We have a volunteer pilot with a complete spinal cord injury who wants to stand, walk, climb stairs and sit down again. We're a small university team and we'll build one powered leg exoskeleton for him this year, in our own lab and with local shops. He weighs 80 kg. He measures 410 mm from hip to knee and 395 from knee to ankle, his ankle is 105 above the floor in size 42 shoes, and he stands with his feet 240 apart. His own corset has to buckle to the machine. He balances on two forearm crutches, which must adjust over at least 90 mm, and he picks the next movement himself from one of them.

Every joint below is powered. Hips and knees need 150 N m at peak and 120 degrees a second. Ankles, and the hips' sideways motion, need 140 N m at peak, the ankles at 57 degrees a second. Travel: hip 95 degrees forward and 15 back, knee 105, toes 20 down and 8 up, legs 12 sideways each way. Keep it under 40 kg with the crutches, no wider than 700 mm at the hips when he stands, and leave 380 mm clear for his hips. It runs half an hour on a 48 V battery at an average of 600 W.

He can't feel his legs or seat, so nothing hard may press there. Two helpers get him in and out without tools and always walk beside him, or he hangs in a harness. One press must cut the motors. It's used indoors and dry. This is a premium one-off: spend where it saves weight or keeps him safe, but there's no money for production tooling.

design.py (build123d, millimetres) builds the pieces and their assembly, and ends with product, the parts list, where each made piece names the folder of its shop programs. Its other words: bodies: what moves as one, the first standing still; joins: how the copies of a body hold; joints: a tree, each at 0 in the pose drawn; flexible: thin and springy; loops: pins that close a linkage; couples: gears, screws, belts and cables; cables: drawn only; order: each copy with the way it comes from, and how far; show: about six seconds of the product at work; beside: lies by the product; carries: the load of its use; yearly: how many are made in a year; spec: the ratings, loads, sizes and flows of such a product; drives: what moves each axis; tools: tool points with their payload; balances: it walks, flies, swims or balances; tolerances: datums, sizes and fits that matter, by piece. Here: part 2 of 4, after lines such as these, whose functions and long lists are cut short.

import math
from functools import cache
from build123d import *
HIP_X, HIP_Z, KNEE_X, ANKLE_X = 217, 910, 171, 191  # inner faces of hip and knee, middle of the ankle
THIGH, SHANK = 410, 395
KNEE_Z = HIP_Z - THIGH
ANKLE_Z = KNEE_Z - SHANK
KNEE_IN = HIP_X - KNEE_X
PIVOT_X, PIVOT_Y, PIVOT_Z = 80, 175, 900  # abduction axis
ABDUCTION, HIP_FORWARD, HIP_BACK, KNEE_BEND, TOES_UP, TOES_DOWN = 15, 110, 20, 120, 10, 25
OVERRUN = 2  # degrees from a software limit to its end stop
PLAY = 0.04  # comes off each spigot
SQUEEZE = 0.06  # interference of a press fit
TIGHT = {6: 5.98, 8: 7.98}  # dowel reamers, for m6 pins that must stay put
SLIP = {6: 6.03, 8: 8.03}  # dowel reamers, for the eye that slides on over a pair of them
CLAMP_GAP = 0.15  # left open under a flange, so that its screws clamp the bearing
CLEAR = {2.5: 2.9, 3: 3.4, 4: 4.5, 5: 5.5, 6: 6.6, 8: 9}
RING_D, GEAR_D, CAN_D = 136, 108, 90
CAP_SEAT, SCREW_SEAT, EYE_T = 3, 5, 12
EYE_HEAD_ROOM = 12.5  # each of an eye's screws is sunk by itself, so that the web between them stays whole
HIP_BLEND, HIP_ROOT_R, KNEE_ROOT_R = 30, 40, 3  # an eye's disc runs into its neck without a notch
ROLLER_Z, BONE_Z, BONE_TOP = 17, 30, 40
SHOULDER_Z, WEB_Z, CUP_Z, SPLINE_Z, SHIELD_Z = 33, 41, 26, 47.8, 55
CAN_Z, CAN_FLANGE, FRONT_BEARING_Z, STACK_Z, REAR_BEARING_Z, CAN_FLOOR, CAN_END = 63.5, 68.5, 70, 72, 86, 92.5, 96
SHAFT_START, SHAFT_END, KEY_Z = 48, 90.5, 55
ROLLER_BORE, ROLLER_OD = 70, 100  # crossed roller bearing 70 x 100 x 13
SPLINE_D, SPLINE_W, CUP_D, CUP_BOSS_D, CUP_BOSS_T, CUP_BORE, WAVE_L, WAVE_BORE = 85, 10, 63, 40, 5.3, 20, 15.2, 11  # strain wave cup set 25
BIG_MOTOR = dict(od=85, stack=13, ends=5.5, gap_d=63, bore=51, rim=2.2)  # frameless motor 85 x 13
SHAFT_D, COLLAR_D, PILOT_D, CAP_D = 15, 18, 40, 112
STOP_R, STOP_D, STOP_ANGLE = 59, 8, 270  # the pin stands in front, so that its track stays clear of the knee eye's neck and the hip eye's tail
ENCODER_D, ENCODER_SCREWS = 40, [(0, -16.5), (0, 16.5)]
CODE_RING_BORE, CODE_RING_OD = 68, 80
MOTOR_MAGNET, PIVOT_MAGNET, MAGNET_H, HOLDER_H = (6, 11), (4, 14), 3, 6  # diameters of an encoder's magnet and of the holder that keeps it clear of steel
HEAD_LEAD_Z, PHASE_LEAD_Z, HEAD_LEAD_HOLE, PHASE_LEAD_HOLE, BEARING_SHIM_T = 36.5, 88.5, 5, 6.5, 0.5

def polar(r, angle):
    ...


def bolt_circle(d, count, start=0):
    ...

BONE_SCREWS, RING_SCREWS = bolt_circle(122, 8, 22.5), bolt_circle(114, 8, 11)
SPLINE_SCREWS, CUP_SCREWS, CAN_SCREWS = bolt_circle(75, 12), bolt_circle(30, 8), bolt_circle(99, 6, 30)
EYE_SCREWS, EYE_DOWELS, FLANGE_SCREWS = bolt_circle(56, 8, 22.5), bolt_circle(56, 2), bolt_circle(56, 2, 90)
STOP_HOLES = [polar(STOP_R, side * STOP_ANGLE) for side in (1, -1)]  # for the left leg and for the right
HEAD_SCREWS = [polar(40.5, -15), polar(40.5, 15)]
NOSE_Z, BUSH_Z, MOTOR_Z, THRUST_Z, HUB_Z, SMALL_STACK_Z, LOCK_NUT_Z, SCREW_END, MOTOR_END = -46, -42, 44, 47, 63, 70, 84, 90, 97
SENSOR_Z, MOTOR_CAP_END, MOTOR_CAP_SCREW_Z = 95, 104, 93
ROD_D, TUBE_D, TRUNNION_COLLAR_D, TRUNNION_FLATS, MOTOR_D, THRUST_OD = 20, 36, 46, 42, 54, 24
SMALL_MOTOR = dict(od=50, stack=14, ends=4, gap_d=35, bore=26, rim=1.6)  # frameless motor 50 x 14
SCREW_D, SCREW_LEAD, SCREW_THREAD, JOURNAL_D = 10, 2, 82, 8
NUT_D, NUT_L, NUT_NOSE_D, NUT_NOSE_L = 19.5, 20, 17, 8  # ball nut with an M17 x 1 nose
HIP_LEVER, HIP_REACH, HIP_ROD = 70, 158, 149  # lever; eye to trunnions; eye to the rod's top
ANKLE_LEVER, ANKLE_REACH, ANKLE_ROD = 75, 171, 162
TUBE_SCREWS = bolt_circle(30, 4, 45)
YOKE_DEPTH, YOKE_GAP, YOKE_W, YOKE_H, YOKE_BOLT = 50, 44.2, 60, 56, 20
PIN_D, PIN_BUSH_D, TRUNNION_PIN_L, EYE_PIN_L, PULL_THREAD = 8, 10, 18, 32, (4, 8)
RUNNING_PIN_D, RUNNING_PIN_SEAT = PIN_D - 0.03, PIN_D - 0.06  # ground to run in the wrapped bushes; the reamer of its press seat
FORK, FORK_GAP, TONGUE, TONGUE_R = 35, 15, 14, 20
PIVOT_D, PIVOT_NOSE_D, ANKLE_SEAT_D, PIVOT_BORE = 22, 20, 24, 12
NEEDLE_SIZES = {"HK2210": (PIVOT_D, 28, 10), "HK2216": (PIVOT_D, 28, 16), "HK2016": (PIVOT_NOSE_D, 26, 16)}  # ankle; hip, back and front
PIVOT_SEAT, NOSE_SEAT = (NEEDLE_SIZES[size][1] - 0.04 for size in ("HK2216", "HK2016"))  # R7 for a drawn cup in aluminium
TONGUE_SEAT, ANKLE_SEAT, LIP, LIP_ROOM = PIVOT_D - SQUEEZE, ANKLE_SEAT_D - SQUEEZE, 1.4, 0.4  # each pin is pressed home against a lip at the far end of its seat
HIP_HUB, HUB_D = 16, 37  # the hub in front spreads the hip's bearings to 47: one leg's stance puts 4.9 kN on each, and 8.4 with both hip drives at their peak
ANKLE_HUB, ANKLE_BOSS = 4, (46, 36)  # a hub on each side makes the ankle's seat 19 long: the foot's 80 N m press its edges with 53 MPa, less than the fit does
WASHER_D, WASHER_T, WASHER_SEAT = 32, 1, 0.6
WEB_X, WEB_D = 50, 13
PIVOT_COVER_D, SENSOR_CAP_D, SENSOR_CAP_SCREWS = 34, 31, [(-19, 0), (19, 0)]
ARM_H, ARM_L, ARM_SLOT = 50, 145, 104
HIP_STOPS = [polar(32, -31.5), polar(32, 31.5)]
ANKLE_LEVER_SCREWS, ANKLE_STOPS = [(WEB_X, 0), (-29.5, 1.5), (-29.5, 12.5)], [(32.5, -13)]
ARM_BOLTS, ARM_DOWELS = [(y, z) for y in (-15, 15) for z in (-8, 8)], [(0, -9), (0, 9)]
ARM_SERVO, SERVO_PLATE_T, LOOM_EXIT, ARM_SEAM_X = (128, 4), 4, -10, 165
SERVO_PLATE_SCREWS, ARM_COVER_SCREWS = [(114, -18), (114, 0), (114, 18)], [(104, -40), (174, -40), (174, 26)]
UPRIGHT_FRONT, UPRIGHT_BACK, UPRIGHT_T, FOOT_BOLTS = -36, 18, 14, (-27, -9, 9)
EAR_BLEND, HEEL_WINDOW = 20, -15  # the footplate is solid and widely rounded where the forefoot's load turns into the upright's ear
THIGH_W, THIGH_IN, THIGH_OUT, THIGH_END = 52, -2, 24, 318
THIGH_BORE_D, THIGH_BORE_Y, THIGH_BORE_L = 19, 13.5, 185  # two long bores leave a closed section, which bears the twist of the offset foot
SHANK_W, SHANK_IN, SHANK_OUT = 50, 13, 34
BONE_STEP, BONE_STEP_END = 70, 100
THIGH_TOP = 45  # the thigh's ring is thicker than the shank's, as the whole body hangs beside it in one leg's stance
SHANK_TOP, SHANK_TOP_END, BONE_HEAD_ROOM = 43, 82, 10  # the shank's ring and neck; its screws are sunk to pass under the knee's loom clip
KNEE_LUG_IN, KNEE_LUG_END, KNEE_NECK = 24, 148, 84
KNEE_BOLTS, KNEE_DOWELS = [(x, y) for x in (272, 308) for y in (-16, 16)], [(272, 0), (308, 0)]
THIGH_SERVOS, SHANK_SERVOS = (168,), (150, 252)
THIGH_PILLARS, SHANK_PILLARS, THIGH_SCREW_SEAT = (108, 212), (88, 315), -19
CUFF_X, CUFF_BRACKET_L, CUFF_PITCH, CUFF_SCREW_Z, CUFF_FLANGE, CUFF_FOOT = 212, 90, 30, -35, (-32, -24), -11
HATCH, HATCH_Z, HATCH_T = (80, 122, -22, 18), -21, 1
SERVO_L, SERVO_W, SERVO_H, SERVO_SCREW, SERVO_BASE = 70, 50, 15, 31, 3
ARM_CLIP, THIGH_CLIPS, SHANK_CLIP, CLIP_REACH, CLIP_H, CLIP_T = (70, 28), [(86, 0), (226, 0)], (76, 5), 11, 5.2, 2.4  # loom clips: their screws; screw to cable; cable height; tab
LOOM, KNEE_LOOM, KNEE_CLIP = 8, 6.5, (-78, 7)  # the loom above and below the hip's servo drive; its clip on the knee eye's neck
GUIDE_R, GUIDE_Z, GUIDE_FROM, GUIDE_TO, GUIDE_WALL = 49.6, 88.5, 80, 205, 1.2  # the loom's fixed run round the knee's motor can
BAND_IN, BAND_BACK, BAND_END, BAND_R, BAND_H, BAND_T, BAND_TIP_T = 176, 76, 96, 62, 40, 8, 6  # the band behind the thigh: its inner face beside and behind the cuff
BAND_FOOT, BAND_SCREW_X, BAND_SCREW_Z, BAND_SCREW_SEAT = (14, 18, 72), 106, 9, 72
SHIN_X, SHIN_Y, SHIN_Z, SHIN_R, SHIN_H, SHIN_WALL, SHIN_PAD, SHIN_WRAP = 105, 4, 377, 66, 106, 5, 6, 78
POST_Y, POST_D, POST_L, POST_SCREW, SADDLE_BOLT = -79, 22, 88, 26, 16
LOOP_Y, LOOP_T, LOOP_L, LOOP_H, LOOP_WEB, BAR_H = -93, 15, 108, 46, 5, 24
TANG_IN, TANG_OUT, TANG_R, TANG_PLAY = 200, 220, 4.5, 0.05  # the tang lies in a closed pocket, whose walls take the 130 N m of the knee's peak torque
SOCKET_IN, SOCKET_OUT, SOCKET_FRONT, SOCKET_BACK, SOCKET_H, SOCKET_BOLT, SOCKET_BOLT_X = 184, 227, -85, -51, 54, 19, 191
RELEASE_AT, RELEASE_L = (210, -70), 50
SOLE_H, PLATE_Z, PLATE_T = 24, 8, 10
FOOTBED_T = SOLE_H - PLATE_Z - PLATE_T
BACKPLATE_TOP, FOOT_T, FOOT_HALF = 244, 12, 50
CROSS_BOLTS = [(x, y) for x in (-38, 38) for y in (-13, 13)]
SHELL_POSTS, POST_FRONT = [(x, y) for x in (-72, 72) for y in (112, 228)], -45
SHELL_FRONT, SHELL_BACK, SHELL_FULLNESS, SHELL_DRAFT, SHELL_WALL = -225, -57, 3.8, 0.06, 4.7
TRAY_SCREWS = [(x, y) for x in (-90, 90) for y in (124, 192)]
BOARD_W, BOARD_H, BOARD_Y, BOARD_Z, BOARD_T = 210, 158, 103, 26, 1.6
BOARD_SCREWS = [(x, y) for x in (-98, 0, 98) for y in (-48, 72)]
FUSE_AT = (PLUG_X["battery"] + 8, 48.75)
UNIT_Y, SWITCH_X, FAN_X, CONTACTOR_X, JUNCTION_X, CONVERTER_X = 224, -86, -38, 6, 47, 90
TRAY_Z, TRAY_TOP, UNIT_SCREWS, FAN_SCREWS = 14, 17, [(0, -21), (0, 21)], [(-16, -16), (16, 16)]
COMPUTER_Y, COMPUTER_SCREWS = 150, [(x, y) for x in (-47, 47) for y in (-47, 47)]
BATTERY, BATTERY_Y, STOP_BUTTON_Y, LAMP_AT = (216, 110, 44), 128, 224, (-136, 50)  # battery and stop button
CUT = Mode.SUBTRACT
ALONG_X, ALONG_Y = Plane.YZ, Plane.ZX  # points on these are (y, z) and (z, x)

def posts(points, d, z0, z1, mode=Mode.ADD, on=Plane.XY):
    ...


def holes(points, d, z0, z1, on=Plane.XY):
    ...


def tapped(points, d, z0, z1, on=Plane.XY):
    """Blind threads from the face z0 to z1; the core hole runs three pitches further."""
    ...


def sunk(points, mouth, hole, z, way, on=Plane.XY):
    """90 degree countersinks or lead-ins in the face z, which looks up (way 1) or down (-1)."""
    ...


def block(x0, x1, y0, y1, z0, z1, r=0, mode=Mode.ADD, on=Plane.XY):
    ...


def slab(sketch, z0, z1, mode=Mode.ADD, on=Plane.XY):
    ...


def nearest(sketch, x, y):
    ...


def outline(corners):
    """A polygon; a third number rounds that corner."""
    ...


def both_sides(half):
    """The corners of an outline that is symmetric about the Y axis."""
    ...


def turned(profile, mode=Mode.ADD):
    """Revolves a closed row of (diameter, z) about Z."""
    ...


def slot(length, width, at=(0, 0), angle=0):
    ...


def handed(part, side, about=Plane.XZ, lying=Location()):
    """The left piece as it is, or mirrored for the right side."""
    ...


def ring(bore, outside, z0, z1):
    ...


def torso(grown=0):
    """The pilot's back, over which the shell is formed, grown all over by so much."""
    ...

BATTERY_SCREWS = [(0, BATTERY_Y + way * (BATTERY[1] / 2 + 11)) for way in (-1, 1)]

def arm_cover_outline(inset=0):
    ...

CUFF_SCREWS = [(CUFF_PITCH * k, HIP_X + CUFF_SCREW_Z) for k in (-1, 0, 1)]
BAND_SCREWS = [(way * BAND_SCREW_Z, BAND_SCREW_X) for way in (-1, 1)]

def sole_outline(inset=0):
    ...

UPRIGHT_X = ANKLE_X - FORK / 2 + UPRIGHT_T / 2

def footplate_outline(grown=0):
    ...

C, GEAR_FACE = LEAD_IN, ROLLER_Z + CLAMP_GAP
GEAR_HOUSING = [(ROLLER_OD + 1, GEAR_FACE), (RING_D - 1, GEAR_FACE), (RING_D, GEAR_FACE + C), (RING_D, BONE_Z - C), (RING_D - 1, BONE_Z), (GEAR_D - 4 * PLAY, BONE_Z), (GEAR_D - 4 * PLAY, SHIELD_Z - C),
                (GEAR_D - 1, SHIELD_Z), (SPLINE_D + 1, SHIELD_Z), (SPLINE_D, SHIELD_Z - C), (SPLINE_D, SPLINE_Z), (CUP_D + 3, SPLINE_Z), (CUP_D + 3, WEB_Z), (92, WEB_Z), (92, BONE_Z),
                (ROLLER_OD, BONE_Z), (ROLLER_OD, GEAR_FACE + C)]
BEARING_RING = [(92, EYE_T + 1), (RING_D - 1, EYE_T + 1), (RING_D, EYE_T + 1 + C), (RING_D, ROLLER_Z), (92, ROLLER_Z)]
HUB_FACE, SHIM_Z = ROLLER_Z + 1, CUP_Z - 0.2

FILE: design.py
OUTPUT_HUB = [(CUP_BORE, HUB_FACE), (ROLLER_BORE - 1, HUB_FACE), (ROLLER_BORE, HUB_FACE + C), (ROLLER_BORE, BONE_Z), (CODE_RING_OD, BONE_Z), (CODE_RING_OD, SHOULDER_Z), (CODE_RING_BORE - PLAY, SHOULDER_Z),
              (CODE_RING_BORE - PLAY, SHOULDER_Z + 1.7), (CODE_RING_BORE - 0.6, SHOULDER_Z + 2), (CUP_D + 1.5, SHOULDER_Z + 2), (CUP_D + 1.5, CUP_Z + 2), (CUP_D - 2.5, SHIM_Z), (CUP_BORE + 1, SHIM_Z), (CUP_BORE, SHIM_Z - C)]
OUTPUT_FLANGE = [(0, EYE_T - 3), (PILOT_D - 1, EYE_T - 3), (PILOT_D - PLAY, EYE_T - 3 + C), (PILOT_D - PLAY, EYE_T), (79, EYE_T), (80, EYE_T + C), (80, ROLLER_Z), (ROLLER_BORE - PLAY, ROLLER_Z),
                 (ROLLER_BORE - PLAY, HUB_FACE - CLAMP_GAP), (0, HUB_FACE - CLAMP_GAP)]
CLAMP_Z = CUP_Z + CUP_BOSS_T
CUP_CLAMP = [(14, CUP_Z - 3), (CUP_BORE - 1, CUP_Z - 3), (CUP_BORE - PLAY, CUP_Z - 3 + C), (CUP_BORE - PLAY, CLAMP_Z), (CUP_BOSS_D - 1, CLAMP_Z), (CUP_BOSS_D - 1, CLAMP_Z + 4), (14, CLAMP_Z + 4)]
WAVE_TOP, SEAL_Z, CAN_PILOT_D, MOTOR_FLANGE_D = SPLINE_Z + WAVE_L, CAN_Z, 92, GEAR_D - 0.4
BEARING_SHIELD = [(SPLINE_D + 4, SHIELD_Z), (MOTOR_FLANGE_D - 1, SHIELD_Z), (MOTOR_FLANGE_D, SHIELD_Z + C), (MOTOR_FLANGE_D, CAN_Z - C), (MOTOR_FLANGE_D - 1, CAN_Z), (CAN_PILOT_D - PLAY, CAN_Z),
                  (CAN_PILOT_D - PLAY, CAN_Z + 1.3), (CAN_PILOT_D - 1, CAN_Z + 1.8), (34, CAN_Z + 1.8), (34, FRONT_BEARING_Z + 7 - C), (33, FRONT_BEARING_Z + 7), (29, FRONT_BEARING_Z + 7),
                  (28, FRONT_BEARING_Z + 7 - C), (28, FRONT_BEARING_Z), (22, FRONT_BEARING_Z), (22, SEAL_Z + 5), (24, SEAL_Z + 5), (24, SEAL_Z + C), (25, SEAL_Z), (28, SEAL_Z), (28, CAN_Z - 1.2),
                  (SPLINE_D - 1.5, CAN_Z - 1.2), (SPLINE_D - 1.5, SHIELD_Z + 3.2), (SPLINE_D, SHIELD_Z + 3.2), (SPLINE_D, SHIELD_Z + 1.2), (SPLINE_D + 4, SHIELD_Z + 1.2)]  # seats for a 6902, a 15 x 24 seal and an O-ring
STATOR_SEAT, STACK_TOP, WINDING_ROOM, BEARING_SHIM_Z = BIG_MOTOR["od"] + 0.05, STACK_Z + BIG_MOTOR["stack"], 82.6, REAR_BEARING_Z + 5
MOTOR_CAN = [(CAN_PILOT_D + 1, CAN_Z), (MOTOR_FLANGE_D - 1, CAN_Z), (MOTOR_FLANGE_D, CAN_Z + C), (MOTOR_FLANGE_D, CAN_FLANGE - C), (MOTOR_FLANGE_D - 1, CAN_FLANGE), (CAN_D, CAN_FLANGE), (CAN_D, CAN_END - 3),
             (CAN_D - 6, CAN_END), (ENCODER_D + 2, CAN_END), (ENCODER_D + 2, CAN_FLOOR), (21, CAN_FLOOR), (21, BEARING_SHIM_Z + BEARING_SHIM_T), (24, BEARING_SHIM_Z + BEARING_SHIM_T), (24, REAR_BEARING_Z + C), (25, REAR_BEARING_Z),
             (WINDING_ROOM, REAR_BEARING_Z), (WINDING_ROOM, STACK_TOP), (STATOR_SEAT, STACK_TOP), (STATOR_SEAT, CAN_Z + 2 + C), (STATOR_SEAT + 1, CAN_Z + 2), (CAN_PILOT_D, CAN_Z + 2), (CAN_PILOT_D, CAN_Z + C)]  # seat for a 6802
ROTOR_SEAT, ROTOR_WEB_Z = BIG_MOTOR["bore"] - PLAY, FRONT_BEARING_Z + 9
ROTOR_HUB = [(45, STACK_Z - 3.5), (54, STACK_Z - 3.5), (54, STACK_Z - 2), (ROTOR_SEAT, STACK_Z - 2), (ROTOR_SEAT, STACK_TOP), (ROTOR_SEAT - 1, STACK_TOP + C), (COLLAR_D + 1, STACK_TOP + C), (COLLAR_D, STACK_TOP),
             (COLLAR_D, ROTOR_WEB_Z + C), (COLLAR_D + 1, ROTOR_WEB_Z), (45, ROTOR_WEB_Z)]
ROTOR_SHAFT = [(0, SHAFT_START), (WAVE_BORE - 1, SHAFT_START), (WAVE_BORE - 0.02, SHAFT_START + C), (WAVE_BORE - 0.02, WAVE_TOP), (SHAFT_D - 1, WAVE_TOP), (SHAFT_D, WAVE_TOP + 1.2), (SHAFT_D, FRONT_BEARING_Z + 7),
               (COLLAR_D, FRONT_BEARING_Z + 7), (COLLAR_D + 4, ROTOR_WEB_Z - 1), (COLLAR_D + 4, ROTOR_WEB_Z), (COLLAR_D + SQUEEZE, ROTOR_WEB_Z), (COLLAR_D + SQUEEZE, REAR_BEARING_Z - C), (COLLAR_D - C, REAR_BEARING_Z),
               (SHAFT_D, REAR_BEARING_Z), (SHAFT_D, SHAFT_END - C), (SHAFT_D - 1, SHAFT_END), (0, SHAFT_END)]
CENTRE = [(0, 0)]


def lathe_piece(profile):
    with BuildPart() as piece:
        turned(profile)
    return piece.part


def make_gear_housing():
    with BuildPart() as housing:
        turned(GEAR_HOUSING)
        holes(BONE_SCREWS, 5, ROLLER_Z, BONE_Z)
        holes(RING_SCREWS, 4, ROLLER_Z, BONE_Z)
        holes(STOP_HOLES, TIGHT[STOP_D], ROLLER_Z, BONE_Z)
        holes(SPLINE_SCREWS, 4, WEB_Z, SPLINE_Z)
        holes(HEAD_SCREWS, 2.5, WEB_Z, SPLINE_Z)
        tapped(CAN_SCREWS, 4, SHIELD_Z, SHIELD_Z - 8)
        holes([(0, HEAD_LEAD_Z)], HEAD_LEAD_HOLE, 40, 60, ALONG_X)
    return housing.part


def make_bearing_ring():
    with BuildPart() as clamp:
        turned(BEARING_RING)
        holes(RING_SCREWS, CLEAR[4], EYE_T, ROLLER_Z)
        sunk(RING_SCREWS, 9, CLEAR[4], EYE_T + 1, -1)
        holes(STOP_HOLES, STOP_D + 0.2, EYE_T, ROLLER_Z)
    return clamp.part


def make_output_hub():
    with BuildPart() as hub:
        turned(OUTPUT_HUB)
        holes(CUP_SCREWS + FLANGE_SCREWS, 4, HUB_FACE, BONE_Z)
        holes(EYE_SCREWS, 5, HUB_FACE, BONE_Z)
        holes(EYE_DOWELS, TIGHT[6], HUB_FACE, BONE_Z)
    return hub.part


def make_output_flange():
    with BuildPart() as flange:
        turned(OUTPUT_FLANGE)
        holes(FLANGE_SCREWS, CLEAR[4], EYE_T, HUB_FACE)
        sunk(FLANGE_SCREWS, 9.4, CLEAR[4], EYE_T, -1)
        holes(EYE_SCREWS, CLEAR[5], EYE_T, HUB_FACE)
        holes(EYE_DOWELS, 6.2, EYE_T, HUB_FACE)
    return flange.part


def make_cup_clamp():
    with BuildPart() as clamp:
        turned(CUP_CLAMP)
        holes(CUP_SCREWS, CLEAR[4], CLAMP_Z, CLAMP_Z + 4)
    return clamp.part


def make_bearing_shield():
    with BuildPart() as shield:
        turned(BEARING_SHIELD)
        holes(CAN_SCREWS, CLEAR[4], SHIELD_Z, CAN_Z)
    return shield.part


def make_motor_can():
    with BuildPart() as can:
        turned(MOTOR_CAN)
        add(ring(48, WINDING_ROOM, REAR_BEARING_Z, CAN_FLOOR), mode=CUT)
        holes(CAN_SCREWS, CLEAR[4], CAN_Z, CAN_FLANGE)
        holes(ENCODER_SCREWS, 2.5, REAR_BEARING_Z, CAN_FLOOR)
        holes([(0, PHASE_LEAD_Z)], PHASE_LEAD_HOLE, 35, 50, ALONG_X)
        block(0, CAN_D, -3, 3, CAN_END - 2, CAN_END, mode=CUT)  # encoder's ribbon
    return can.part


def make_rotor_hub():
    return lathe_piece(ROTOR_HUB)


KEY_SEAT = WAVE_BORE / 2 - 2.5


def make_rotor_shaft():
    with BuildPart() as shaft:
        turned(ROTOR_SHAFT)
        tapped(CENTRE, 3, SHAFT_START, SHAFT_START + 8)
        holes(CENTRE, MOTOR_MAGNET[1], SHAFT_END - HOLDER_H, SHAFT_END)
        slab(slot(10, 4, (KEY_Z, 0)), KEY_SEAT, 10, CUT, ALONG_Y)  # DIN 6885 keyway
    return shaft.part


def holder_profile(magnet):
    d = magnet[1] - 2 * PLAY
    return [(0, -HOLDER_H), (d - 2 * C, -HOLDER_H), (d, C - HOLDER_H), (d, -0.2), (d - 0.4, 0), (0, 0)]


def make_magnet_holder(magnet):
    # Aluminium between magnet and steel, so that the shaft doesn't short the field
    with BuildPart() as holder:
        turned(holder_profile(magnet))
        holes(CENTRE, magnet[0] + 0.1, -MAGNET_H, 0)
    return holder.part


def make_joint_cap():
    with BuildPart() as cap:
        posts(CENTRE, CAP_D - 0.6, 0, 1)
    return cap.part


def make_loom_guide():
    # The loom is pressed into this gutter, and the cover's dome keeps it there
    seat, inner, outer, floor = CAN_D + 0.2, 2 * GUIDE_R - KNEE_LOOM, 2 * GUIDE_R + KNEE_LOOM, GUIDE_Z - KNEE_LOOM / 2
    rim, top = outer + 2 * GUIDE_WALL, GUIDE_Z + 2
    section = [(seat, floor - 8), (inner, floor - 8), (rim, floor - GUIDE_WALL), (rim, top), (outer, top), (outer, floor, 3), (inner, floor, 3), (inner, top), (seat, top)]
    with BuildPart() as guide:
        revolve(Rot(0, 0, GUIDE_FROM) * (Plane.XZ * outline([(d / 2, *rest) for d, *rest in section])), Axis.Z, GUIDE_TO - GUIDE_FROM)
    return guide.part


# ======== Eyes and bones
def keyhole(tail, blend):
    """The joint's disc, blended into a tail."""
    with BuildSketch() as sketch:
        Circle(RING_D / 2)
        add(outline(tail))
        fillet([v for v in sketch.vertices() if abs(math.hypot(v.X, v.Y) - RING_D / 2) < 0.01 and abs(v.Y) > 1], blend)
    return sketch.sketch


def output_face(swing_from, swing_to):
    """What an eye needs to take a drive's output: pilot, screws, dowels, the cap's seat and the arc in which the stop pin runs."""
    holes(CENTRE, CAP_D, 0, CAP_SEAT)
    holes(EYE_SCREWS, EYE_HEAD_ROOM, 0, SCREW_SEAT)
    holes(CENTRE, PILOT_D, 0, EYE_T)
    sunk(CENTRE, CAP_D + 4, CAP_D, 0, -1)
    sunk(CENTRE, PILOT_D + 1, PILOT_D, EYE_T, 1)
    holes(EYE_SCREWS, CLEAR[5], 0, EYE_T)
    sunk(EYE_SCREWS, 11.2, CLEAR[5], SCREW_SEAT, -1)
    holes(EYE_DOWELS, SLIP[6], 0, EYE_T)
    arc = Edge.make_three_point_arc(*[polar(STOP_R, STOP_ANGLE + a) for a in (swing_from - OVERRUN, (swing_from + swing_to) / 2, swing_to + OVERRUN)])
    with BuildSketch(mode=Mode.PRIVATE) as track:
        SlotArc(arc, STOP_D + 1)
    slab(track.sketch, EYE_T - 6, EYE_T, CUT)


EYE_TAIL_T, ARM_DROP = 20, HIP_Z - PIVOT_Z
REBATE_Y, REBATE_Z, REBATE_R = PIVOT_Y - FORK / 2, PIVOT_X + ARM_L - HIP_X, 12  # the seat of the arm's end runs out in a radius
EYE_BOLTS, TAIL_DOWELS = ([(ARM_DROP + y, PIVOT_Y + z) for y, z in points] for points in (ARM_BOLTS, ARM_DOWELS))


@cache
def hip_eye():
    top, bottom, end = ARM_DROP - ARM_H / 2, ARM_DROP + ARM_H / 2, PIVOT_Y + FORK / 2 - 0.5
    with BuildPart() as eye:
        slab(keyhole([(top, 0), (bottom, 0), (bottom, end, 3), (top, end, 3)], HIP_BLEND), 0, EYE_TAIL_T)  # the tail is solid, as the body's weight twists it
        slab(outline([(-RING_D, EYE_T), (BONE_STEP + HIP_ROOT_R, EYE_T, HIP_ROOT_R), (BONE_STEP + HIP_ROOT_R, CAN_END), (-RING_D, CAN_END)]), -RING_D, RING_D, CUT, ALONG_X)  # room for the drive
        slab(outline([(end + 1, REBATE_Z), (REBATE_Y - REBATE_R, REBATE_Z, REBATE_R), (REBATE_Y - REBATE_R, -REBATE_R), (end + 1, -REBATE_R)]), -RING_D, RING_D, CUT, ALONG_X)  # rebate for the arm's end
        holes(TAIL_DOWELS, SLIP[PIN_D], 0, EYE_TAIL_T)
        holes(EYE_BOLTS, CLEAR[8], 0, EYE_TAIL_T)
        output_face(-HIP_FORWARD, HIP_BACK)
    return eye.part


def make_hip_eye(side):
    return handed(hip_eye(), side)


LUG_DOWELS = [(x - THIGH, y) for x, y in KNEE_DOWELS]


@cache
def knee_eye():
    half, face = THIGH_W / 2, KNEE_IN + THIGH_IN
    with BuildPart() as eye:
        slab(keyhole([(0, -half), (0, half), (-KNEE_NECK, half), (-KNEE_NECK, -half)], 8.5), 0, face)
        slab(outline([(EYE_T, RING_D), (EYE_T, -BONE_STEP, KNEE_ROOT_R), (face, -BONE_STEP), (face, RING_D)]), -RING_D, RING_D, CUT, ALONG_Y)  # room for the drive
        slab(outline([(-BONE_STEP, -half), (-BONE_STEP, half), (-KNEE_LUG_END, half, 8), (-KNEE_LUG_END, -half, 8)]), KNEE_LUG_IN, face)
        block(-129, -111, -20, 20, KNEE_LUG_IN + 4, face, 6.5, CUT)
        holes([(x - THIGH, y) for x, y in KNEE_BOLTS], 6, KNEE_LUG_IN, face)
        holes(LUG_DOWELS, SLIP[PIN_D], KNEE_LUG_IN, face)
        tapped([KNEE_CLIP], 3, face, face - 7)
        output_face(0, KNEE_BEND)
    return eye.part


def make_knee_eye(side):
    return handed(knee_eye(), side)


LEAD_NOTCH = 7


def bone_ring(half, inner, top):
    """The ring that is bolted round a gear housing, and its step in to the beam."""
    slab(keyhole([(0, -half), (BONE_STEP_END, -half), (BONE_STEP_END, half), (0, half)], 30), BONE_Z, top)
    block(BONE_STEP, BONE_STEP_END, -half, half, inner, BONE_Z)
    holes(CENTRE, GEAR_D, BONE_Z, top)
    sunk(CENTRE, GEAR_D + 1, GEAR_D, BONE_Z, -1)
    holes(BONE_SCREWS, CLEAR[5], BONE_Z, top)
    slab(slot(28, 7, (GEAR_D / 2, 0)), HEAD_LEAD_Z - 2.5, top, CUT)  # read head's lead
    slab(slot(2 * LEAD_NOTCH, 7, (GEAR_D / 2, 0)), BONE_Z, top, CUT)  # lets the ring pass over that lead


def servo_screws(middles):
    return [(x + way * SERVO_SCREW, 0) for x in middles for way in (-1, 1)]


CUFF_BOLTS = [(CUFF_X + way * CUFF_PITCH, 0) for way in (-1, 1)]
THIGH_BORES = [(way * THIGH_BORE_Y, (THIGH_IN + THIGH_OUT) / 2) for way in (-1, 1)]


def make_thigh_bone():
    half = THIGH_W / 2
    with BuildPart() as bone:
        slab(outline([(BONE_STEP, -half), (THIGH_END, -half, 8), (THIGH_END, half, 8), (BONE_STEP, half)]), THIGH_IN, THIGH_OUT)
        bone_ring(half, THIGH_IN, THIGH_TOP)
        holes(THIGH_BORES, THIGH_BORE_D, BONE_STEP, BONE_STEP + THIGH_BORE_L, ALONG_X)
        block(281, 299, 4 - half, half - 4, THIGH_IN, THIGH_OUT - 4, 6.5, CUT)
        holes([(x, 0) for x in THIGH_PILLARS], CLEAR[4], THIGH_IN, THIGH_OUT)
        holes(KNEE_BOLTS, CLEAR[6], THIGH_IN, THIGH_OUT)
        holes(KNEE_BOLTS, 11, THIGH_OUT - 10, THIGH_OUT)
        holes(KNEE_DOWELS, TIGHT[PIN_D], THIGH_IN, THIGH_OUT)
        tapped(CUFF_BOLTS, 6, THIGH_IN, THIGH_IN + 13)
        tapped(servo_screws(THIGH_SERVOS) + THIGH_CLIPS[1:], 3, THIGH_OUT, THIGH_OUT - 6)
        tapped(THIGH_CLIPS[:1], 3, THIGH_TOP, THIGH_TOP - 7)
    return bone.part


def pin_hubs(points, seat, nose, mouth, end):
    """Hubs for pivot pins that go in at the face mouth: the press seat, the lip that lets only the pin's nose pass, and a recess for the thrust washer in each face."""
    way = math.copysign(1, mouth - end)
    posts(points, HUB_D, mouth, end)
    holes(points, nose + LIP_ROOM, mouth, end)
    holes(points, seat, mouth, end + way * (WASHER_SEAT + LIP))
    holes(points, WASHER_D + 0.1, mouth, mouth - way * WASHER_SEAT)
    holes(points, WASHER_D + 0.1, end, end + way * WASHER_SEAT)
    sunk(points, seat + 1, seat, mouth - way * WASHER_SEAT, way)


YOKE_X, SOCKET_X, SHANK_MID = SHANK - ANKLE_REACH, KNEE_Z - SHIN_Z, ANKLE_X - KNEE_X


@cache
def shank_bone():
    half, web, end, pillars = SHANK_W / 2, SHANK_OUT - 4, 328, [(x, 0) for x in SHANK_PILLARS]
    with BuildSketch() as tongue:
        add(outline([(end, -half), (end + 14, -TONGUE_R, 20), (SHANK, -TONGUE_R), (SHANK + 9, 0), (SHANK + 9, 39, 3), (SHANK - 2.9, 39, 1),
                     (SHANK - 2.9, TONGUE_R, 6.5), (end + 14, TONGUE_R, 20), (end, half)]))  # the stop pin travels between the lug and the back edge
        with Locations((SHANK, 0)):
            Circle(TONGUE_R)
        fillet(nearest(tongue, SHANK + 9, 18), 6.5)
    with BuildPart() as bone:
        block(BONE_STEP, end, -half, half, SHANK_IN, SHANK_OUT)
        bone_ring(half, SHANK_IN, SHANK_TOP)
        holes(BONE_SCREWS, BONE_HEAD_ROOM, BONE_TOP, SHANK_TOP)
        block(SHANK_TOP_END, BONE_STEP_END, -half, half, BONE_TOP, SHANK_TOP, mode=CUT)  # seat of the cover's pillar
        slab(tongue.sketch, SHANK_IN, SHANK_IN + TONGUE)
        pin_hubs([(SHANK, 0)], ANKLE_SEAT, PIVOT_D, SHANK_IN - ANKLE_HUB, SHANK_IN + TONGUE + ANKLE_HUB)
        for x0, x1 in ((110, 136), (148, 198), (210, 238), (250, 305)):
            block(x0, x1, 4 - half, half - 4, SHANK_IN, web, 8.5, CUT)
        holes(pillars, CLEAR[4], SHANK_IN, BONE_TOP)
        holes(servo_screws(SHANK_SERVOS), 3, web, SHANK_OUT)
        tapped([SHANK_CLIP], 3, SHANK_TOP, SHANK_TOP - 7)
        tapped([(SHANK_MID, YOKE_X + way * YOKE_BOLT) for way in (-1, 1)], 6, half, half - 13, ALONG_Y)
        tapped([(SOCKET_BOLT_X - KNEE_X, SOCKET_X + way * SOCKET_BOLT) for way in (-1, 1)], 6, -half, 15 - half, ALONG_Y)
    return bone.part


def make_shank_bone(side):
    return handed(shank_bone(), side)


def make_cuff_bracket():
    half, (front, back), heel = CUFF_BRACKET_L / 2, CUFF_FLANGE, THIGH_W / 2
    with BuildPart() as bracket:
        slab(outline(both_sides([(half, front), (half, back), (half - 6, heel, 5), (20, heel, 5), (14, -16, 8.5)])), CUFF_FOOT, THIGH_IN)
        block(-half, half, front, back, CUFF_SCREW_Z - 6, THIGH_IN)
        holes([(x - CUFF_X, y) for x, y in CUFF_BOLTS], CLEAR[6], CUFF_FOOT, THIGH_IN)
        holes([(CUFF_SCREW_Z, z) for z, _ in CUFF_SCREWS], CLEAR[5], front, back, ALONG_Y)
    return bracket.part


def make_cuff_band():
    # It runs from the bracket round the back of the cuff and carries the thigh, 710 N at the hip's peak torque
    front, back, outside, (wide, deep, high) = CUFF_FLANGE[1], BAND_BACK + BAND_TIP_T, BAND_IN + BAND_T, BAND_FOOT
    with BuildPart() as band:
        slab(outline([(BAND_IN, front), (BAND_IN + wide, front), (BAND_IN + wide, front + deep), (outside, front + deep + 14, 12), (outside, back, BAND_R + BAND_TIP_T), (BAND_END, back, 3),
                      (BAND_END, BAND_BACK), (BAND_IN, BAND_BACK, BAND_R)]), -BAND_H / 2, BAND_H / 2)
        block(BAND_IN, BAND_IN + wide, front, front + deep, -high / 2, high / 2)
        tapped(CUFF_SCREWS, 5, front, front + 10, ALONG_Y)
        holes(BAND_SCREWS, 4, BAND_BACK, back, ALONG_Y)
    return band.part


def make_rating_plate():
    with BuildPart() as plate:
        block(*HATCH, 0, HATCH_T, 3)
        holes([(THIGH_PILLARS[0], 0)], CLEAR[4], 0, HATCH_T)
    return plate.part


# ======== Shin bracket: built at the cuff's middle height
SOCKET_BOLTS = [(way * SOCKET_BOLT, SOCKET_BOLT_X) for way in (-1, 1)]
SOCKET_FLOOR, SOCKET_ROUND, SOCKET_SEAT, SOCKET_NECK, ELBOW_R = SOCKET_BACK - 2, 6, -47, 20, 16


def make_shin_socket(side):
    half, neck = SOCKET_H / 2, SOCKET_IN + SOCKET_NECK
    with BuildPart() as socket:
        slab(outline([(SOCKET_IN, SOCKET_FRONT), (SOCKET_OUT, SOCKET_FRONT, SOCKET_ROUND), (SOCKET_OUT, SOCKET_BACK), (neck, SOCKET_BACK), (neck, -SHANK_W / 2), (SOCKET_IN, -SHANK_W / 2)]), -half, half)
        block(-BAR_H / 2, BAR_H / 2, TANG_IN, TANG_OUT, SOCKET_FRONT, SOCKET_FLOOR, TANG_R, CUT, ALONG_Y)
        holes(SOCKET_BOLTS, CLEAR[6], SOCKET_FRONT, 0, ALONG_Y)
        holes(SOCKET_BOLTS, 11, SOCKET_FRONT, SOCKET_SEAT, ALONG_Y)
        holes([RELEASE_AT], 8.2, 0, half)
        holes([RELEASE_AT], 8, -half, 0)
    return handed(socket.part, side, Plane.XY)


def make_shin_arm():
    front, half, inner, outer = LOOP_Y - LOOP_T, BAR_H / 2 - TANG_PLAY, TANG_IN + TANG_PLAY, TANG_OUT - TANG_PLAY
    with BuildSketch() as face:
        add(slot(LOOP_L, LOOP_H, (0, SHIN_X), 90))
        add(outline([(-half, SHIN_X), (half, SHIN_X), (half, SOCKET_OUT), (-half, SOCKET_OUT)]))
        fillet([nearest(face, way * half, SHIN_X + LOOP_L / 2) for way in (-1, 1)], 10)
    with BuildPart() as arm:
        slab(face.sketch, front, SOCKET_FRONT, on=ALONG_Y)
        slab(outline([(0, front), (outer, front, ELBOW_R), (outer, SOCKET_FRONT), (inner, SOCKET_FRONT), (inner, LOOP_Y, 7), (0, LOOP_Y)]), -LOOP_H, LOOP_H, Mode.INTERSECT)
        block(-half, half, inner, outer, SOCKET_FRONT, SOCKET_FLOOR - 1, TANG_R, on=ALONG_Y)
        slab(slot(80, 19, (0, SHIN_X), 90), front, LOOP_Y - LOOP_WEB, CUT, ALONG_Y)
        slab(slot(68, 5.6, (0, SHIN_X), 90), front, LOOP_Y, CUT, ALONG_Y)
        holes([RELEASE_AT], 8.2, -half, half)
    return arm.part


POST_FLAT, POST_WAIST = POST_D / 2 - 2, BAR_H / 2 + 1
HALF_POST = [(POST_D + SQUEEZE, BAR_H / 2), (POST_D - 0.2, POST_WAIST), (POST_D - 0.2, POST_L / 2, 9), (0, POST_L / 2)]
SHIN_POST = [(d, -z, *r) for d, z, *r in reversed(HALF_POST)] + HALF_POST


def make_shin_post():
    with BuildPart() as post:
        turned(SHIN_POST)
        for way in (-1, 1):
            block(-POST_D, POST_D, POST_FLAT, POST_D, way * POST_WAIST, way * POST_L, mode=CUT)
            tapped([(way * POST_SCREW, 0)], 5, POST_FLAT, POST_FLAT - 10, ALONG_Y)
    return post.part


def make_shin_saddle():
    front = LOOP_Y - POST_Y
    with BuildPart() as saddle:
        block(-22, 22, front, -front, -BAR_H / 2, BAR_H / 2, 3)
        holes(CENTRE, POST_D, -BAR_H, BAR_H)
        sunk(CENTRE, POST_D + 1, POST_D, BAR_H / 2, 1)
        holes([(0, -SADDLE_BOLT), (0, SADDLE_BOLT)], 5, front, -front, ALONG_Y)
    return saddle.part


# ======== Linear drive: Z up its axis from the trunnions
ROD_ROOM, BUSH_OD, BUSH_L, WIPER_OD, TUBE_TOP = ROD_D + 1, 23, 15, 26, MOTOR_Z - CLAMP_GAP
SCREW_HOUSING = [(WIPER_OD + 1, NOSE_Z), (30, NOSE_Z), (32, NOSE_Z + 1), (32, -19), (TRUNNION_COLLAR_D, -12), (TRUNNION_COLLAR_D, 10), (TUBE_D, 15), (TUBE_D, TUBE_TOP), (THRUST_OD - PLAY, TUBE_TOP),
                 (THRUST_OD - PLAY, THRUST_Z - 0.3), (THRUST_OD - 0.6, THRUST_Z), (ROD_ROOM, THRUST_Z), (ROD_ROOM, BUSH_Z + BUSH_L), (BUSH_OD, BUSH_Z + BUSH_L), (BUSH_OD, BUSH_Z + C), (BUSH_OD + 1, BUSH_Z),
                 (WIPER_OD, BUSH_Z), (WIPER_OD, NOSE_Z + C)]
SMALL_SEAT, MOTOR_FLOOR = SMALL_MOTOR["od"] + 0.05, HUB_Z + 2
MOTOR_HOUSING = [(THRUST_OD + 1, MOTOR_Z), (TUBE_D + 2, MOTOR_Z), (MOTOR_D, 60), (MOTOR_D, MOTOR_END), (SMALL_SEAT + 1, MOTOR_END), (SMALL_SEAT, MOTOR_END - C), (SMALL_SEAT, SMALL_STACK_Z), (48, SMALL_STACK_Z),
                 (48, MOTOR_FLOOR), (19, MOTOR_FLOOR), (19, HUB_Z), (THRUST_OD, HUB_Z), (THRUST_OD, MOTOR_Z + C)]
SCREW_HUB = [(0, HUB_Z), (12, HUB_Z), (12, SMALL_STACK_Z - 3.5), (29, SMALL_STACK_Z - 3.5), (29, SMALL_STACK_Z - 2), (SMALL_MOTOR["bore"] - PLAY, SMALL_STACK_Z - 2), (SMALL_MOTOR["bore"] - PLAY, LOCK_NUT_Z - C),
             (SMALL_MOTOR["bore"] - 1, LOCK_NUT_Z), (0, LOCK_NUT_Z)]
ROD_FLATS, ROD_FLAT_TOP, ROD_THREAD, ROD_BORE, ROD_BORE_L, SMALL_KEY_Z = FORK_GAP - 0.2, 32, NUT_NOSE_L + 2, 12, 80, 75


def make_screw_housing():
    with BuildPart() as tube:
        turned(SCREW_HOUSING)
        block(-TRUNNION_FLATS / 2, TRUNNION_FLATS / 2, -30, 30, NOSE_Z, THRUST_Z, mode=Mode.INTERSECT)
        holes(CENTRE, RUNNING_PIN_SEAT, -30, 30, ALONG_X)
        tapped(TUBE_SCREWS, 3, MOTOR_Z, MOTOR_Z - 10)
    return tube.part


def make_motor_housing():
    with BuildPart() as housing:
        turned(MOTOR_HOUSING)
        holes(TUBE_SCREWS, CLEAR[3], MOTOR_Z, MOTOR_FLOOR)
        sunk(TUBE_SCREWS, 6.72, CLEAR[3], MOTOR_FLOOR, 1)
        holes([(0, MOTOR_CAP_SCREW_Z)], 2.6, -30, 30, ALONG_X)
        holes([(MOTOR_CAP_SCREW_Z - 1, 0)], PHASE_LEAD_HOLE, -30, 0, ALONG_Y)
    return housing.part


def make_screw_hub():
    with BuildPart() as hub:
        turned(SCREW_HUB)
        holes(CENTRE, JOURNAL_D, HUB_Z, LOCK_NUT_Z)
        block(0, JOURNAL_D / 2 + 1, -1, 1, HUB_Z, LOCK_NUT_Z, mode=CUT)  # DIN 6885 keyway
    return hub.part


def rod_profile(length):
    return [(0, -12), (ROD_D - 6, -12), (ROD_D - PLAY, -9), (ROD_D - PLAY, length - 0.3), (ROD_D - 0.6, length), (0, length)]

def make_push_rod(length):
    with BuildPart() as rod:
        turned(rod_profile(length))
        tapped_to = length - ROD_THREAD
        holes(CENTRE, NUT_NOSE_D, tapped_to, length)  # M17 x 1 for the ball nut
        holes(CENTRE, NUT_NOSE_D - 1, tapped_to - 3, length)
        holes(CENTRE, ROD_BORE, length - ROD_BORE_L, length)
        for way in (-1, 1):
            block(way * ROD_FLATS / 2, way * ROD_D, -ROD_D, ROD_D, -ROD_D, ROD_FLAT_TOP, mode=CUT)
        holes(CENTRE, PIN_BUSH_D, -ROD_D, ROD_D, ALONG_X)
    return rod.part


CAP_ENCODER_SCREWS = [(y, x) for x, y in ENCODER_SCREWS]


def make_motor_cap():
    ledge, spigot = SENSOR_Z + BOARD_T, SMALL_MOTOR["od"] - 0.2
    with BuildPart() as cap:
        turned([(ENCODER_D + 1, 89), (spigot - 1, 89), (spigot, 89 + C), (spigot, MOTOR_END), (MOTOR_D - 1, MOTOR_END), (MOTOR_D - 12, MOTOR_CAP_END), (0, MOTOR_CAP_END), (0, MOTOR_CAP_END - 2),
                (27, MOTOR_CAP_END - 2), (27, ledge), (ENCODER_D + 1, ledge)])
        holes(CAP_ENCODER_SCREWS, 1.7, ledge, ledge + 6)
        holes([(0, MOTOR_CAP_SCREW_Z)], 1.7, -30, 30, ALONG_X)
        block(-4, 4, -30, -15, 88, MOTOR_CAP_SCREW_Z + 2.6, mode=CUT)
        holes([(ledge + 2.6, 0)], 3.4, -30, 0, ALONG_Y)
    return cap.part


def running_pin_profile(length):
    return [(0, 0), (RUNNING_PIN_D - 0.8, 0), (RUNNING_PIN_D, 0.8), (RUNNING_PIN_D, length - 0.8), (RUNNING_PIN_D - 0.8, length), (0, length)]


def make_eye_pin():
    return lathe_piece(running_pin_profile(EYE_PIN_L))


def make_trunnion_pin():
    d, depth = PULL_THREAD
    with BuildPart() as pin:
        turned(running_pin_profile(TRUNNION_PIN_L))
        tapped(CENTRE, d, TRUNNION_PIN_L, TRUNNION_PIN_L - depth)  # to pull it
    return pin.part


YOKE_BAR = (16 - YOKE_DEPTH, 24 - YOKE_DEPTH)


def make_trunnion_yoke():
    (back, face), half = YOKE_BAR, YOKE_H / 2
    with BuildPart() as yoke:
        slab(outline([(back, -half), (face, -half), (face, -11, 8.5), (11, -11, 10), (11, 11, 10), (face, 11, 8.5), (face, half), (back, half)]), -YOKE_W / 2, YOKE_W / 2, on=ALONG_X)
        block(-TONGUE / 2, TONGUE / 2, -YOKE_DEPTH, back, -half, half)
        block(-YOKE_GAP / 2, YOKE_GAP / 2, face, 20, -half, half, mode=CUT)
        holes(CENTRE, PIN_BUSH_D, -YOKE_W, YOKE_W, ALONG_X)
        holes([(-YOKE_BOLT, 0), (YOKE_BOLT, 0)], CLEAR[6], -YOKE_DEPTH, 0, ALONG_Y)
    return yoke.part


# ======== Lever pivots: a fork's cheeks carry two needle bearings
CHEEK, LEVER_SEAT, PIN_SHORT, SENSOR_GAP = FORK_GAP / 2, FORK / 2 - 5.5, 0.2, 1
ARM_BACK, ARM_FRONT, ANKLE_FACE = CHEEK + NEEDLE_SIZES["HK2216"][2], -CHEEK - HIP_HUB - NEEDLE_SIZES["HK2016"][2], FORK / 2 + ANKLE_HUB  # the forks' faces at the pin
HIP_LIP, ANKLE_LIP = (WASHER_SEAT + LIP - TONGUE / 2 - hub for hub in (HIP_HUB, ANKLE_HUB))
ANKLE_STEP = TONGUE / 2 + ANKLE_HUB - WASHER_SEAT - 0.1  # lies under the thrust washer, which keeps the pin from creeping back


def pivot_pin_profile(nose, front, steps, back):
    start, end = front + PIN_SHORT, back - PIN_SHORT
    return [(0, start), (nose - 0.6, start), (nose, start + 1), *steps, (PIVOT_D, end - 1), (PIVOT_D - 0.6, end), (0, end)]


HIP_PIN = pivot_pin_profile(PIVOT_NOSE_D, ARM_FRONT, [(PIVOT_NOSE_D, HIP_LIP), (PIVOT_D - 0.4, HIP_LIP), (PIVOT_D, HIP_LIP + C)], ARM_BACK)
ANKLE_PIN = pivot_pin_profile(PIVOT_D, -ANKLE_FACE, [(PIVOT_D, ANKLE_LIP), (ANKLE_SEAT_D - 0.4, ANKLE_LIP), (ANKLE_SEAT_D, ANKLE_LIP + C), (ANKLE_SEAT_D, ANKLE_STEP), (PIVOT_D, ANKLE_STEP)], ANKLE_FACE)


def make_pivot_pin(profile):
    start, end = profile[0][1], profile[-1][1]
    with BuildPart() as pin:
        turned(profile)
        holes(CENTRE, PIVOT_BORE, start, end)
        holes(CENTRE, PIVOT_MAGNET[1], end - HOLDER_H, end)
    return pin.part


def make_pivot_cover():
    with BuildPart() as cover:
        posts(CENTRE, PIVOT_COVER_D, 0, 1)
    return cover.part


def make_hip_arm():
    face, gap, nose, hub = FORK / 2, -CHEEK - HIP_HUB, -ARM_H / 2, HUB_D / 2 + 4.5
    with BuildSketch() as side:
        Circle(ARM_H / 2)
        Rectangle(ARM_L, ARM_H, align=(Align.MIN, Align.CENTER))
    back_cheek = [(CHEEK, ARM_SLOT, 6.5), (CHEEK, nose + 4), (CHEEK + 1, nose - 1), (ARM_BACK, nose - 1), (ARM_BACK, 32, 3), (face, 39, 6.5), (face, ARM_L)]  # both noses lead in over the washers
    front_cheek = [(-face, ARM_L), (-face, 60, 12), (ARM_FRONT, 26, 12), (ARM_FRONT, nose - 1), (gap - 1, nose - 1), (gap, nose + 4), (gap, hub, 6.5), (-CHEEK, hub), (-CHEEK, ARM_SLOT, 6.5)]
    with BuildPart() as arm:
        slab(outline(back_cheek + front_cheek), -ARM_H, ARM_H, on=ALONG_Y)
        slab(side.sketch, ARM_FRONT, ARM_BACK, Mode.INTERSECT)
        for seat, z, way in ((PIVOT_SEAT, ARM_BACK, 1), (NOSE_SEAT, ARM_FRONT, -1)):
            holes(CENTRE, seat, 0, z)
            sunk(CENTRE, seat + 1, seat, z, way)
        holes([(HIP_LEVER, 0)], RUNNING_PIN_SEAT, -face, face)
        holes(HIP_STOPS, TIGHT[6], -face, ARM_BACK)
        tapped(SENSOR_CAP_SCREWS, 3, ARM_BACK, ARM_BACK - 8)
        tapped(SERVO_PLATE_SCREWS, 3, face, face - 8)
        tapped(ARM_BOLTS, 8, ARM_L, ARM_L - 16, ALONG_X)
        holes(ARM_DOWELS, TIGHT[PIN_D], ARM_L - 14, ARM_L, ALONG_X)
    return arm.part


def cheek_features(way):
    """The ankle's cheek on the encoder's side (way 1) takes the screws' heads; the other takes their threads and holds the pins."""
    inside, outside, floor, (length, width) = way * CHEEK, way * ANKLE_FACE, way * (CHEEK + ANKLE_HUB), ANKLE_BOSS
    if way > 0:
        slab(slot(length, width), inside, outside)
    else:
        posts(CENTRE, width, inside, outside)
    holes(CENTRE, HUB_D + 1, inside, floor)
    holes(CENTRE, PIVOT_SEAT, inside, outside)
    sunk(CENTRE, PIVOT_SEAT + 1, PIVOT_SEAT, floor, -way)
    holes([(ANKLE_LEVER, 0)], PIN_D if way > 0 else RUNNING_PIN_SEAT, inside, outside)
    holes(ANKLE_STOPS, 6 if way > 0 else TIGHT[6], inside, outside)
    if way > 0:
        holes(ANKLE_LEVER_SCREWS, CLEAR[5], inside, outside)
        holes(ANKLE_LEVER_SCREWS, 9.2, LEVER_SEAT, outside)
        tapped(SENSOR_CAP_SCREWS, 3, outside, outside - 7)
    else:
        tapped(ANKLE_LEVER_SCREWS, 5, CHEEK, CHEEK - 14)


ANKLE_CHEEK = [(UPRIGHT_FRONT, -5, 3), (-23, -5, 6.5), (-15, -22, 12), (20, -22, 20), (ANKLE_LEVER + 16, -15, 14), (ANKLE_LEVER + 16, 15, 14)]
UPRIGHT_L = ANKLE_Z - PLATE_Z - PLATE_T


def make_ankle_lever(side):
    with BuildPart() as lever:
        slab(outline(ANKLE_CHEEK + [(UPRIGHT_BACK, 21, 20), (UPRIGHT_FRONT, 21, 5)]), -FORK / 2, CHEEK)
        block(-23, 100, -30, 30, -CHEEK, CHEEK, mode=CUT)
        posts([(WEB_X, 0)], WEB_D, -CHEEK, CHEEK)
        cheek_features(-1)
    return handed(lever.part, side)


def make_ankle_bracket(side):
    with BuildPart() as bracket:
        slab(outline(ANKLE_CHEEK + [(UPRIGHT_BACK, 21, 10), (UPRIGHT_BACK, UPRIGHT_L), (UPRIGHT_FRONT, UPRIGHT_L)]), CHEEK, FORK / 2)
        block(UPRIGHT_FRONT, UPRIGHT_BACK, 28, UPRIGHT_L, FORK / 2 - UPRIGHT_T, CHEEK)
        cheek_features(1)
        tapped([(FORK / 2 - UPRIGHT_T / 2, x) for x in FOOT_BOLTS], 6, UPRIGHT_L, UPRIGHT_L - 17, ALONG_Y)
    return handed(bracket.part, side)


FOOT_SCREWS = [(UPRIGHT_X, y) for y in FOOT_BOLTS]


def make_footplate(side):
    with BuildPart() as plate:
        slab(footplate_outline(), 0, PLATE_T)
        for corners in ([(99, -167, 10), (141, -167, 10), (147, -121, 8), (92, -121, 8)], [(94, -113, 8), (144, -113, 8), (134, -60, 8), (104, -60, 8)], [(106, HEEL_WINDOW, 8), (130, HEEL_WINDOW, 8), (128, 49, 8), (106, 49, 8)]):
            slab(outline(corners), 0, PLATE_T, CUT)
        holes(FOOT_SCREWS, CLEAR[6], 0, PLATE_T)
        sunk(FOOT_SCREWS, 13.44, CLEAR[6], 0, -1)
    return handed(plate.part, side, Plane.YZ)


def make_footbed():
    # It fills the sole over the footplate, and is turned over for the right shoe
    with BuildPart() as bed:
        slab(footplate_outline() & sole_outline(0.5), 0, FOOTBED_T)
    return bed.part


SENSOR_FACE = FORK / 2 - PIN_SHORT + SENSOR_GAP


def make_sensor_cap():
    face = FORK / 2
    with BuildPart() as cap:
        turned([(0, face), (SENSOR_CAP_D, face), (SENSOR_CAP_D, face + 3), (25, face + 5.5), (0, face + 5.5)])
        slab(slot(46, 8), face, face + 2)
        holes(CENTRE, PIVOT_D - 4, face, SENSOR_FACE)  # its rim stands over the pin's end
        holes(CENTRE, 8.1, face, SENSOR_FACE + 3)  # seat of the 8 mm encoder
        holes([(SENSOR_FACE + 1.5, 0)], 2.6, -20, 20, ALONG_Y)
        block(-1.5, 1.5, -10, 10, face, SENSOR_FACE + 1.5, mode=CUT)
        holes(SENSOR_CAP_SCREWS, CLEAR[3], face, face + 2)
    return cap.part


SERVO_PLATE_THREADS = [*ARM_COVER_SCREWS, ARM_CLIP, *((x, ARM_SERVO[1]) for x, _ in servo_screws(ARM_SERVO[:1]))]


def make_servo_plate(side):
    with BuildPart() as plate:
        slab(arm_cover_outline(), 0, SERVO_PLATE_T)
        slab(slot(28, 12, (184, LOOM_EXIT)), 0, SERVO_PLATE_T, CUT)  # the loom turns forward here
        holes(SERVO_PLATE_THREADS, 3, 0, SERVO_PLATE_T)
        holes(SERVO_PLATE_SCREWS, CLEAR[3], 0, SERVO_PLATE_T)
        sunk(SERVO_PLATE_SCREWS, 7, CLEAR[3], SERVO_PLATE_T, 1)
    return handed(plate.part, side)


# ======== Pelvis frame
def make_cross_member():
    with BuildSketch() as face:
        add(outline(both_sides([(FOOT_HALF, -ARM_H / 2, 20), (PIVOT_X, -TONGUE_R), (PIVOT_X, TONGUE_R), (FOOT_HALF, ARM_H / 2, 20)])))
        RectangleRounded(2 * PIVOT_X + 76, 10, 2)  # lugs that the stop pins meet
        with Locations((-PIVOT_X, 0), (PIVOT_X, 0)):
            Circle(TONGUE_R)
        fillet([nearest(face, x * (PIVOT_X + 19), y * 5) for x in (-1, 1) for y in (-1, 1)], 6.5)
    with BuildPart() as member:
        slab(face.sketch, -TONGUE / 2, TONGUE / 2)
        pin_hubs([(-PIVOT_X, 0), (PIVOT_X, 0)], TONGUE_SEAT, PIVOT_NOSE_D, TONGUE / 2, -TONGUE / 2 - HIP_HUB)
        holes(CROSS_BOLTS, CLEAR[8], -CHEEK, CHEEK)
        block(-26, 26, -17, 17, -3, CHEEK, 8.5, CUT)
    return member.part


def make_backplate():
    front, back = -TONGUE / 2, TONGUE / 2
    edge = PIVOT_X + HIP_LEVER - YOKE_DEPTH
    with BuildPart() as plate:
        slab(outline(both_sides([(FOOT_HALF, ARM_H / 2), (FOOT_HALF, 60, 12), (edge, 108, 20), (edge, 204, 20), (84, BACKPLATE_TOP, 10), (60, BACKPLATE_TOP, 8), (60, 204, 8.5)])), front, back)
        block(-FOOT_HALF, FOOT_HALF, -ARM_H / 2, 52, front - FOOT_T, front, 6)
        slab(outline(both_sides([(58, 110, 10), (78, 134, 10), (78, 190, 10)])), front, back, CUT)
        slab(outline(both_sides([(22, 60, 8.5), (48, 96, 8.5)])), front, back, CUT)
        block(-40, 40, 31, 51, front + 2, back, 8.5, CUT)
        holes(CROSS_BOLTS, 8, front - FOOT_T, front)
        holes(SHELL_POSTS, CLEAR[6], front, back)
        holes(TRAY_SCREWS, 4, front, back)
        holes([(x, COMPUTER_Y + y) for x, y in COMPUTER_SCREWS], 3, front, back)
        for way in (-1, 1):
            tapped([(HIP_REACH - YOKE_BOLT, 0), (HIP_REACH + YOKE_BOLT, 0)], 6, way * edge, way * (edge - 13), ALONG_X)
    return plate.part


SHELL_POST = [(0, POST_FRONT), (11, POST_FRONT), (12, POST_FRONT + C), (12, POST_FRONT + 3), (17, POST_FRONT + 3), (17, -TONGUE / 2 - C), (16, -TONGUE / 2), (0, -TONGUE / 2)]


def make_shell_post():
    with BuildPart() as post:
        turned(SHELL_POST)
        holes(CENTRE, CLEAR[6], POST_FRONT, 0)
    return post.part


def make_shell_saddle():
    # Bonded behind the shell, so that no screw head touches the pilot
    with BuildPart() as saddle:
        block(-85, 85, 98, 242, -75, POST_FRONT, 12)
        block(-52, 52, 128, 212, -75, POST_FRONT, 12, CUT)
        add(torso(SHELL_WALL + 0.1), mode=CUT)
        holes(SHELL_POSTS, 7, -75, POST_FRONT)
    return saddle.part


UNITS = (SWITCH_X, CONTACTOR_X, JUNCTION_X, CONVERTER_X)
TRAY_ACCESS = [(x, y - BOARD_Y) for x, y in TRAY_SCREWS if y < BOARD_Y + BOARD_H / 2]
BOARD_POSTS = [(x, BOARD_Y + y) for x, y in BOARD_SCREWS]


def make_electronics_tray():
    unit_screws = [(at + x, UNIT_Y + y) for at in UNITS for x, y in UNIT_SCREWS] + [(FAN_X + x, UNIT_Y + y) for x, y in FAN_SCREWS]
    with BuildPart() as tray:
        block(-106, 106, 46, 251, TRAY_Z, TRAY_TOP, 6)
        for way in (-1, 1):
            block(way * 12, way * 78, 68, 162, TRAY_Z, TRAY_TOP, 10, CUT)
        posts(TRAY_SCREWS, 12, TONGUE / 2, TRAY_Z)
        posts(BOARD_POSTS, 7, TRAY_TOP, BOARD_Z)
        posts(unit_screws, 7, TRAY_Z - 5, TRAY_Z)
        holes(TRAY_SCREWS, CLEAR[4], 0, TRAY_TOP)
        holes(BOARD_POSTS + unit_screws, 2.3, TRAY_Z - 5, BOARD_Z)
        holes([(FAN_X, UNIT_Y)], 37.4, TRAY_Z - 5, TRAY_TOP)  # 40 mm fan
    return tray.part


def make_power_board():
    with BuildPart() as board:
        block(-BOARD_W / 2, BOARD_W / 2, -BOARD_H / 2, BOARD_H / 2, 0, BOARD_T, 5)
        holes(BOARD_SCREWS, 3.2, 0, BOARD_T)
        holes(TRAY_ACCESS, 8.4, 0, BOARD_T)  # the tray's screws pass here, so that it lifts out with the board on it
        holes([FUSE_AT], 2.4, 0, BOARD_T)  # peg of the ATO fuse holder
    return board.part


def make_battery_bar():
    with BuildPart() as bar:
        slab(slot(BATTERY[1] + 44, 22, (0, BATTERY_Y), 90), 0, 2)
        holes(BATTERY_SCREWS, CLEAR[4], 0, 2)
    return bar.part


# ======== Bought parts
def race(bore, outside, z0, z1, c=0.4):
    return lathe_piece([(bore + 2 * c, z0), (outside - 2 * c, z0), (outside, z0 + c), (outside, z1 - c), (outside - 2 * c, z1), (bore + 2 * c, z1), (bore, z1 - c), (bore, z0 + c)])


BEARINGS = {"6902": (15, 19.2, 28, 7), "6802": (15, 17.9, 24, 5), "728": (JOURNAL_D, 14, THRUST_OD, 8),
            "roller": (ROLLER_BORE, 84, ROLLER_OD, BONE_Z - ROLLER_Z)}  # bore, over the inner ring, outside, width


def make_inner_ring(size):
    bore, middle, _, width = BEARINGS[size]
    return race(bore, middle, 0, width, 0.3)


def make_outer_ring(size):
    _, middle, outside, width = BEARINGS[size]
    return race(middle + 0.4, outside, 0, width, 0.3)


def make_sealed_outer_ring():
    # Its two lips keep the gear's grease in and dirt out
    _, middle, _, width = BEARINGS["roller"]
    with BuildPart() as sealed:
        add(make_outer_ring("roller"))
        for z in (C, width - C - 1):
            add(ring(middle + PLAY, middle + 4, z, z + 1))
    return sealed.part


def make_needle_cup(size):
    bore, outside, width = NEEDLE_SIZES[size]
    with BuildPart() as cup:
        add(race(bore + 0.8, outside, 0, width))
        holes(CENTRE, outside - 2, 1, width - 1)
    return cup.part


def make_needles(size):
    bore, _, width = NEEDLE_SIZES[size]
    with BuildPart() as cage:
        add(ring(bore + 1.2, bore + 3, 1.1, width - 1.1))
        posts(bolt_circle(bore + 2, round(1.2 * (bore + 2))), 1.98, 1.7, width - 1.7)
    return cage.part


def make_friction_shim():
    # With it the flexspline's eight screws hold 470 N m
    with BuildPart() as shim:
        add(ring(CUP_BORE + 0.2, CUP_BOSS_D, SHIM_Z, CUP_Z))
        holes(CUP_SCREWS, CLEAR[4], SHIM_Z, CUP_Z)
    return shim.part


HEADS = {"ISO4762": {2.5: (4.5, 2.5), 3: (5.5, 3), 4: (7, 4), 5: (8.5, 5), 6: (10, 6), 8: (13, 8)}, "ISO7380": {3: (5.7, 1.65), 4: (7.6, 2.2), 5: (9.5, 2.75)}, "TAPPING": {2.2: (4.2, 1.8), 2.9: (5.5, 2.4)}}
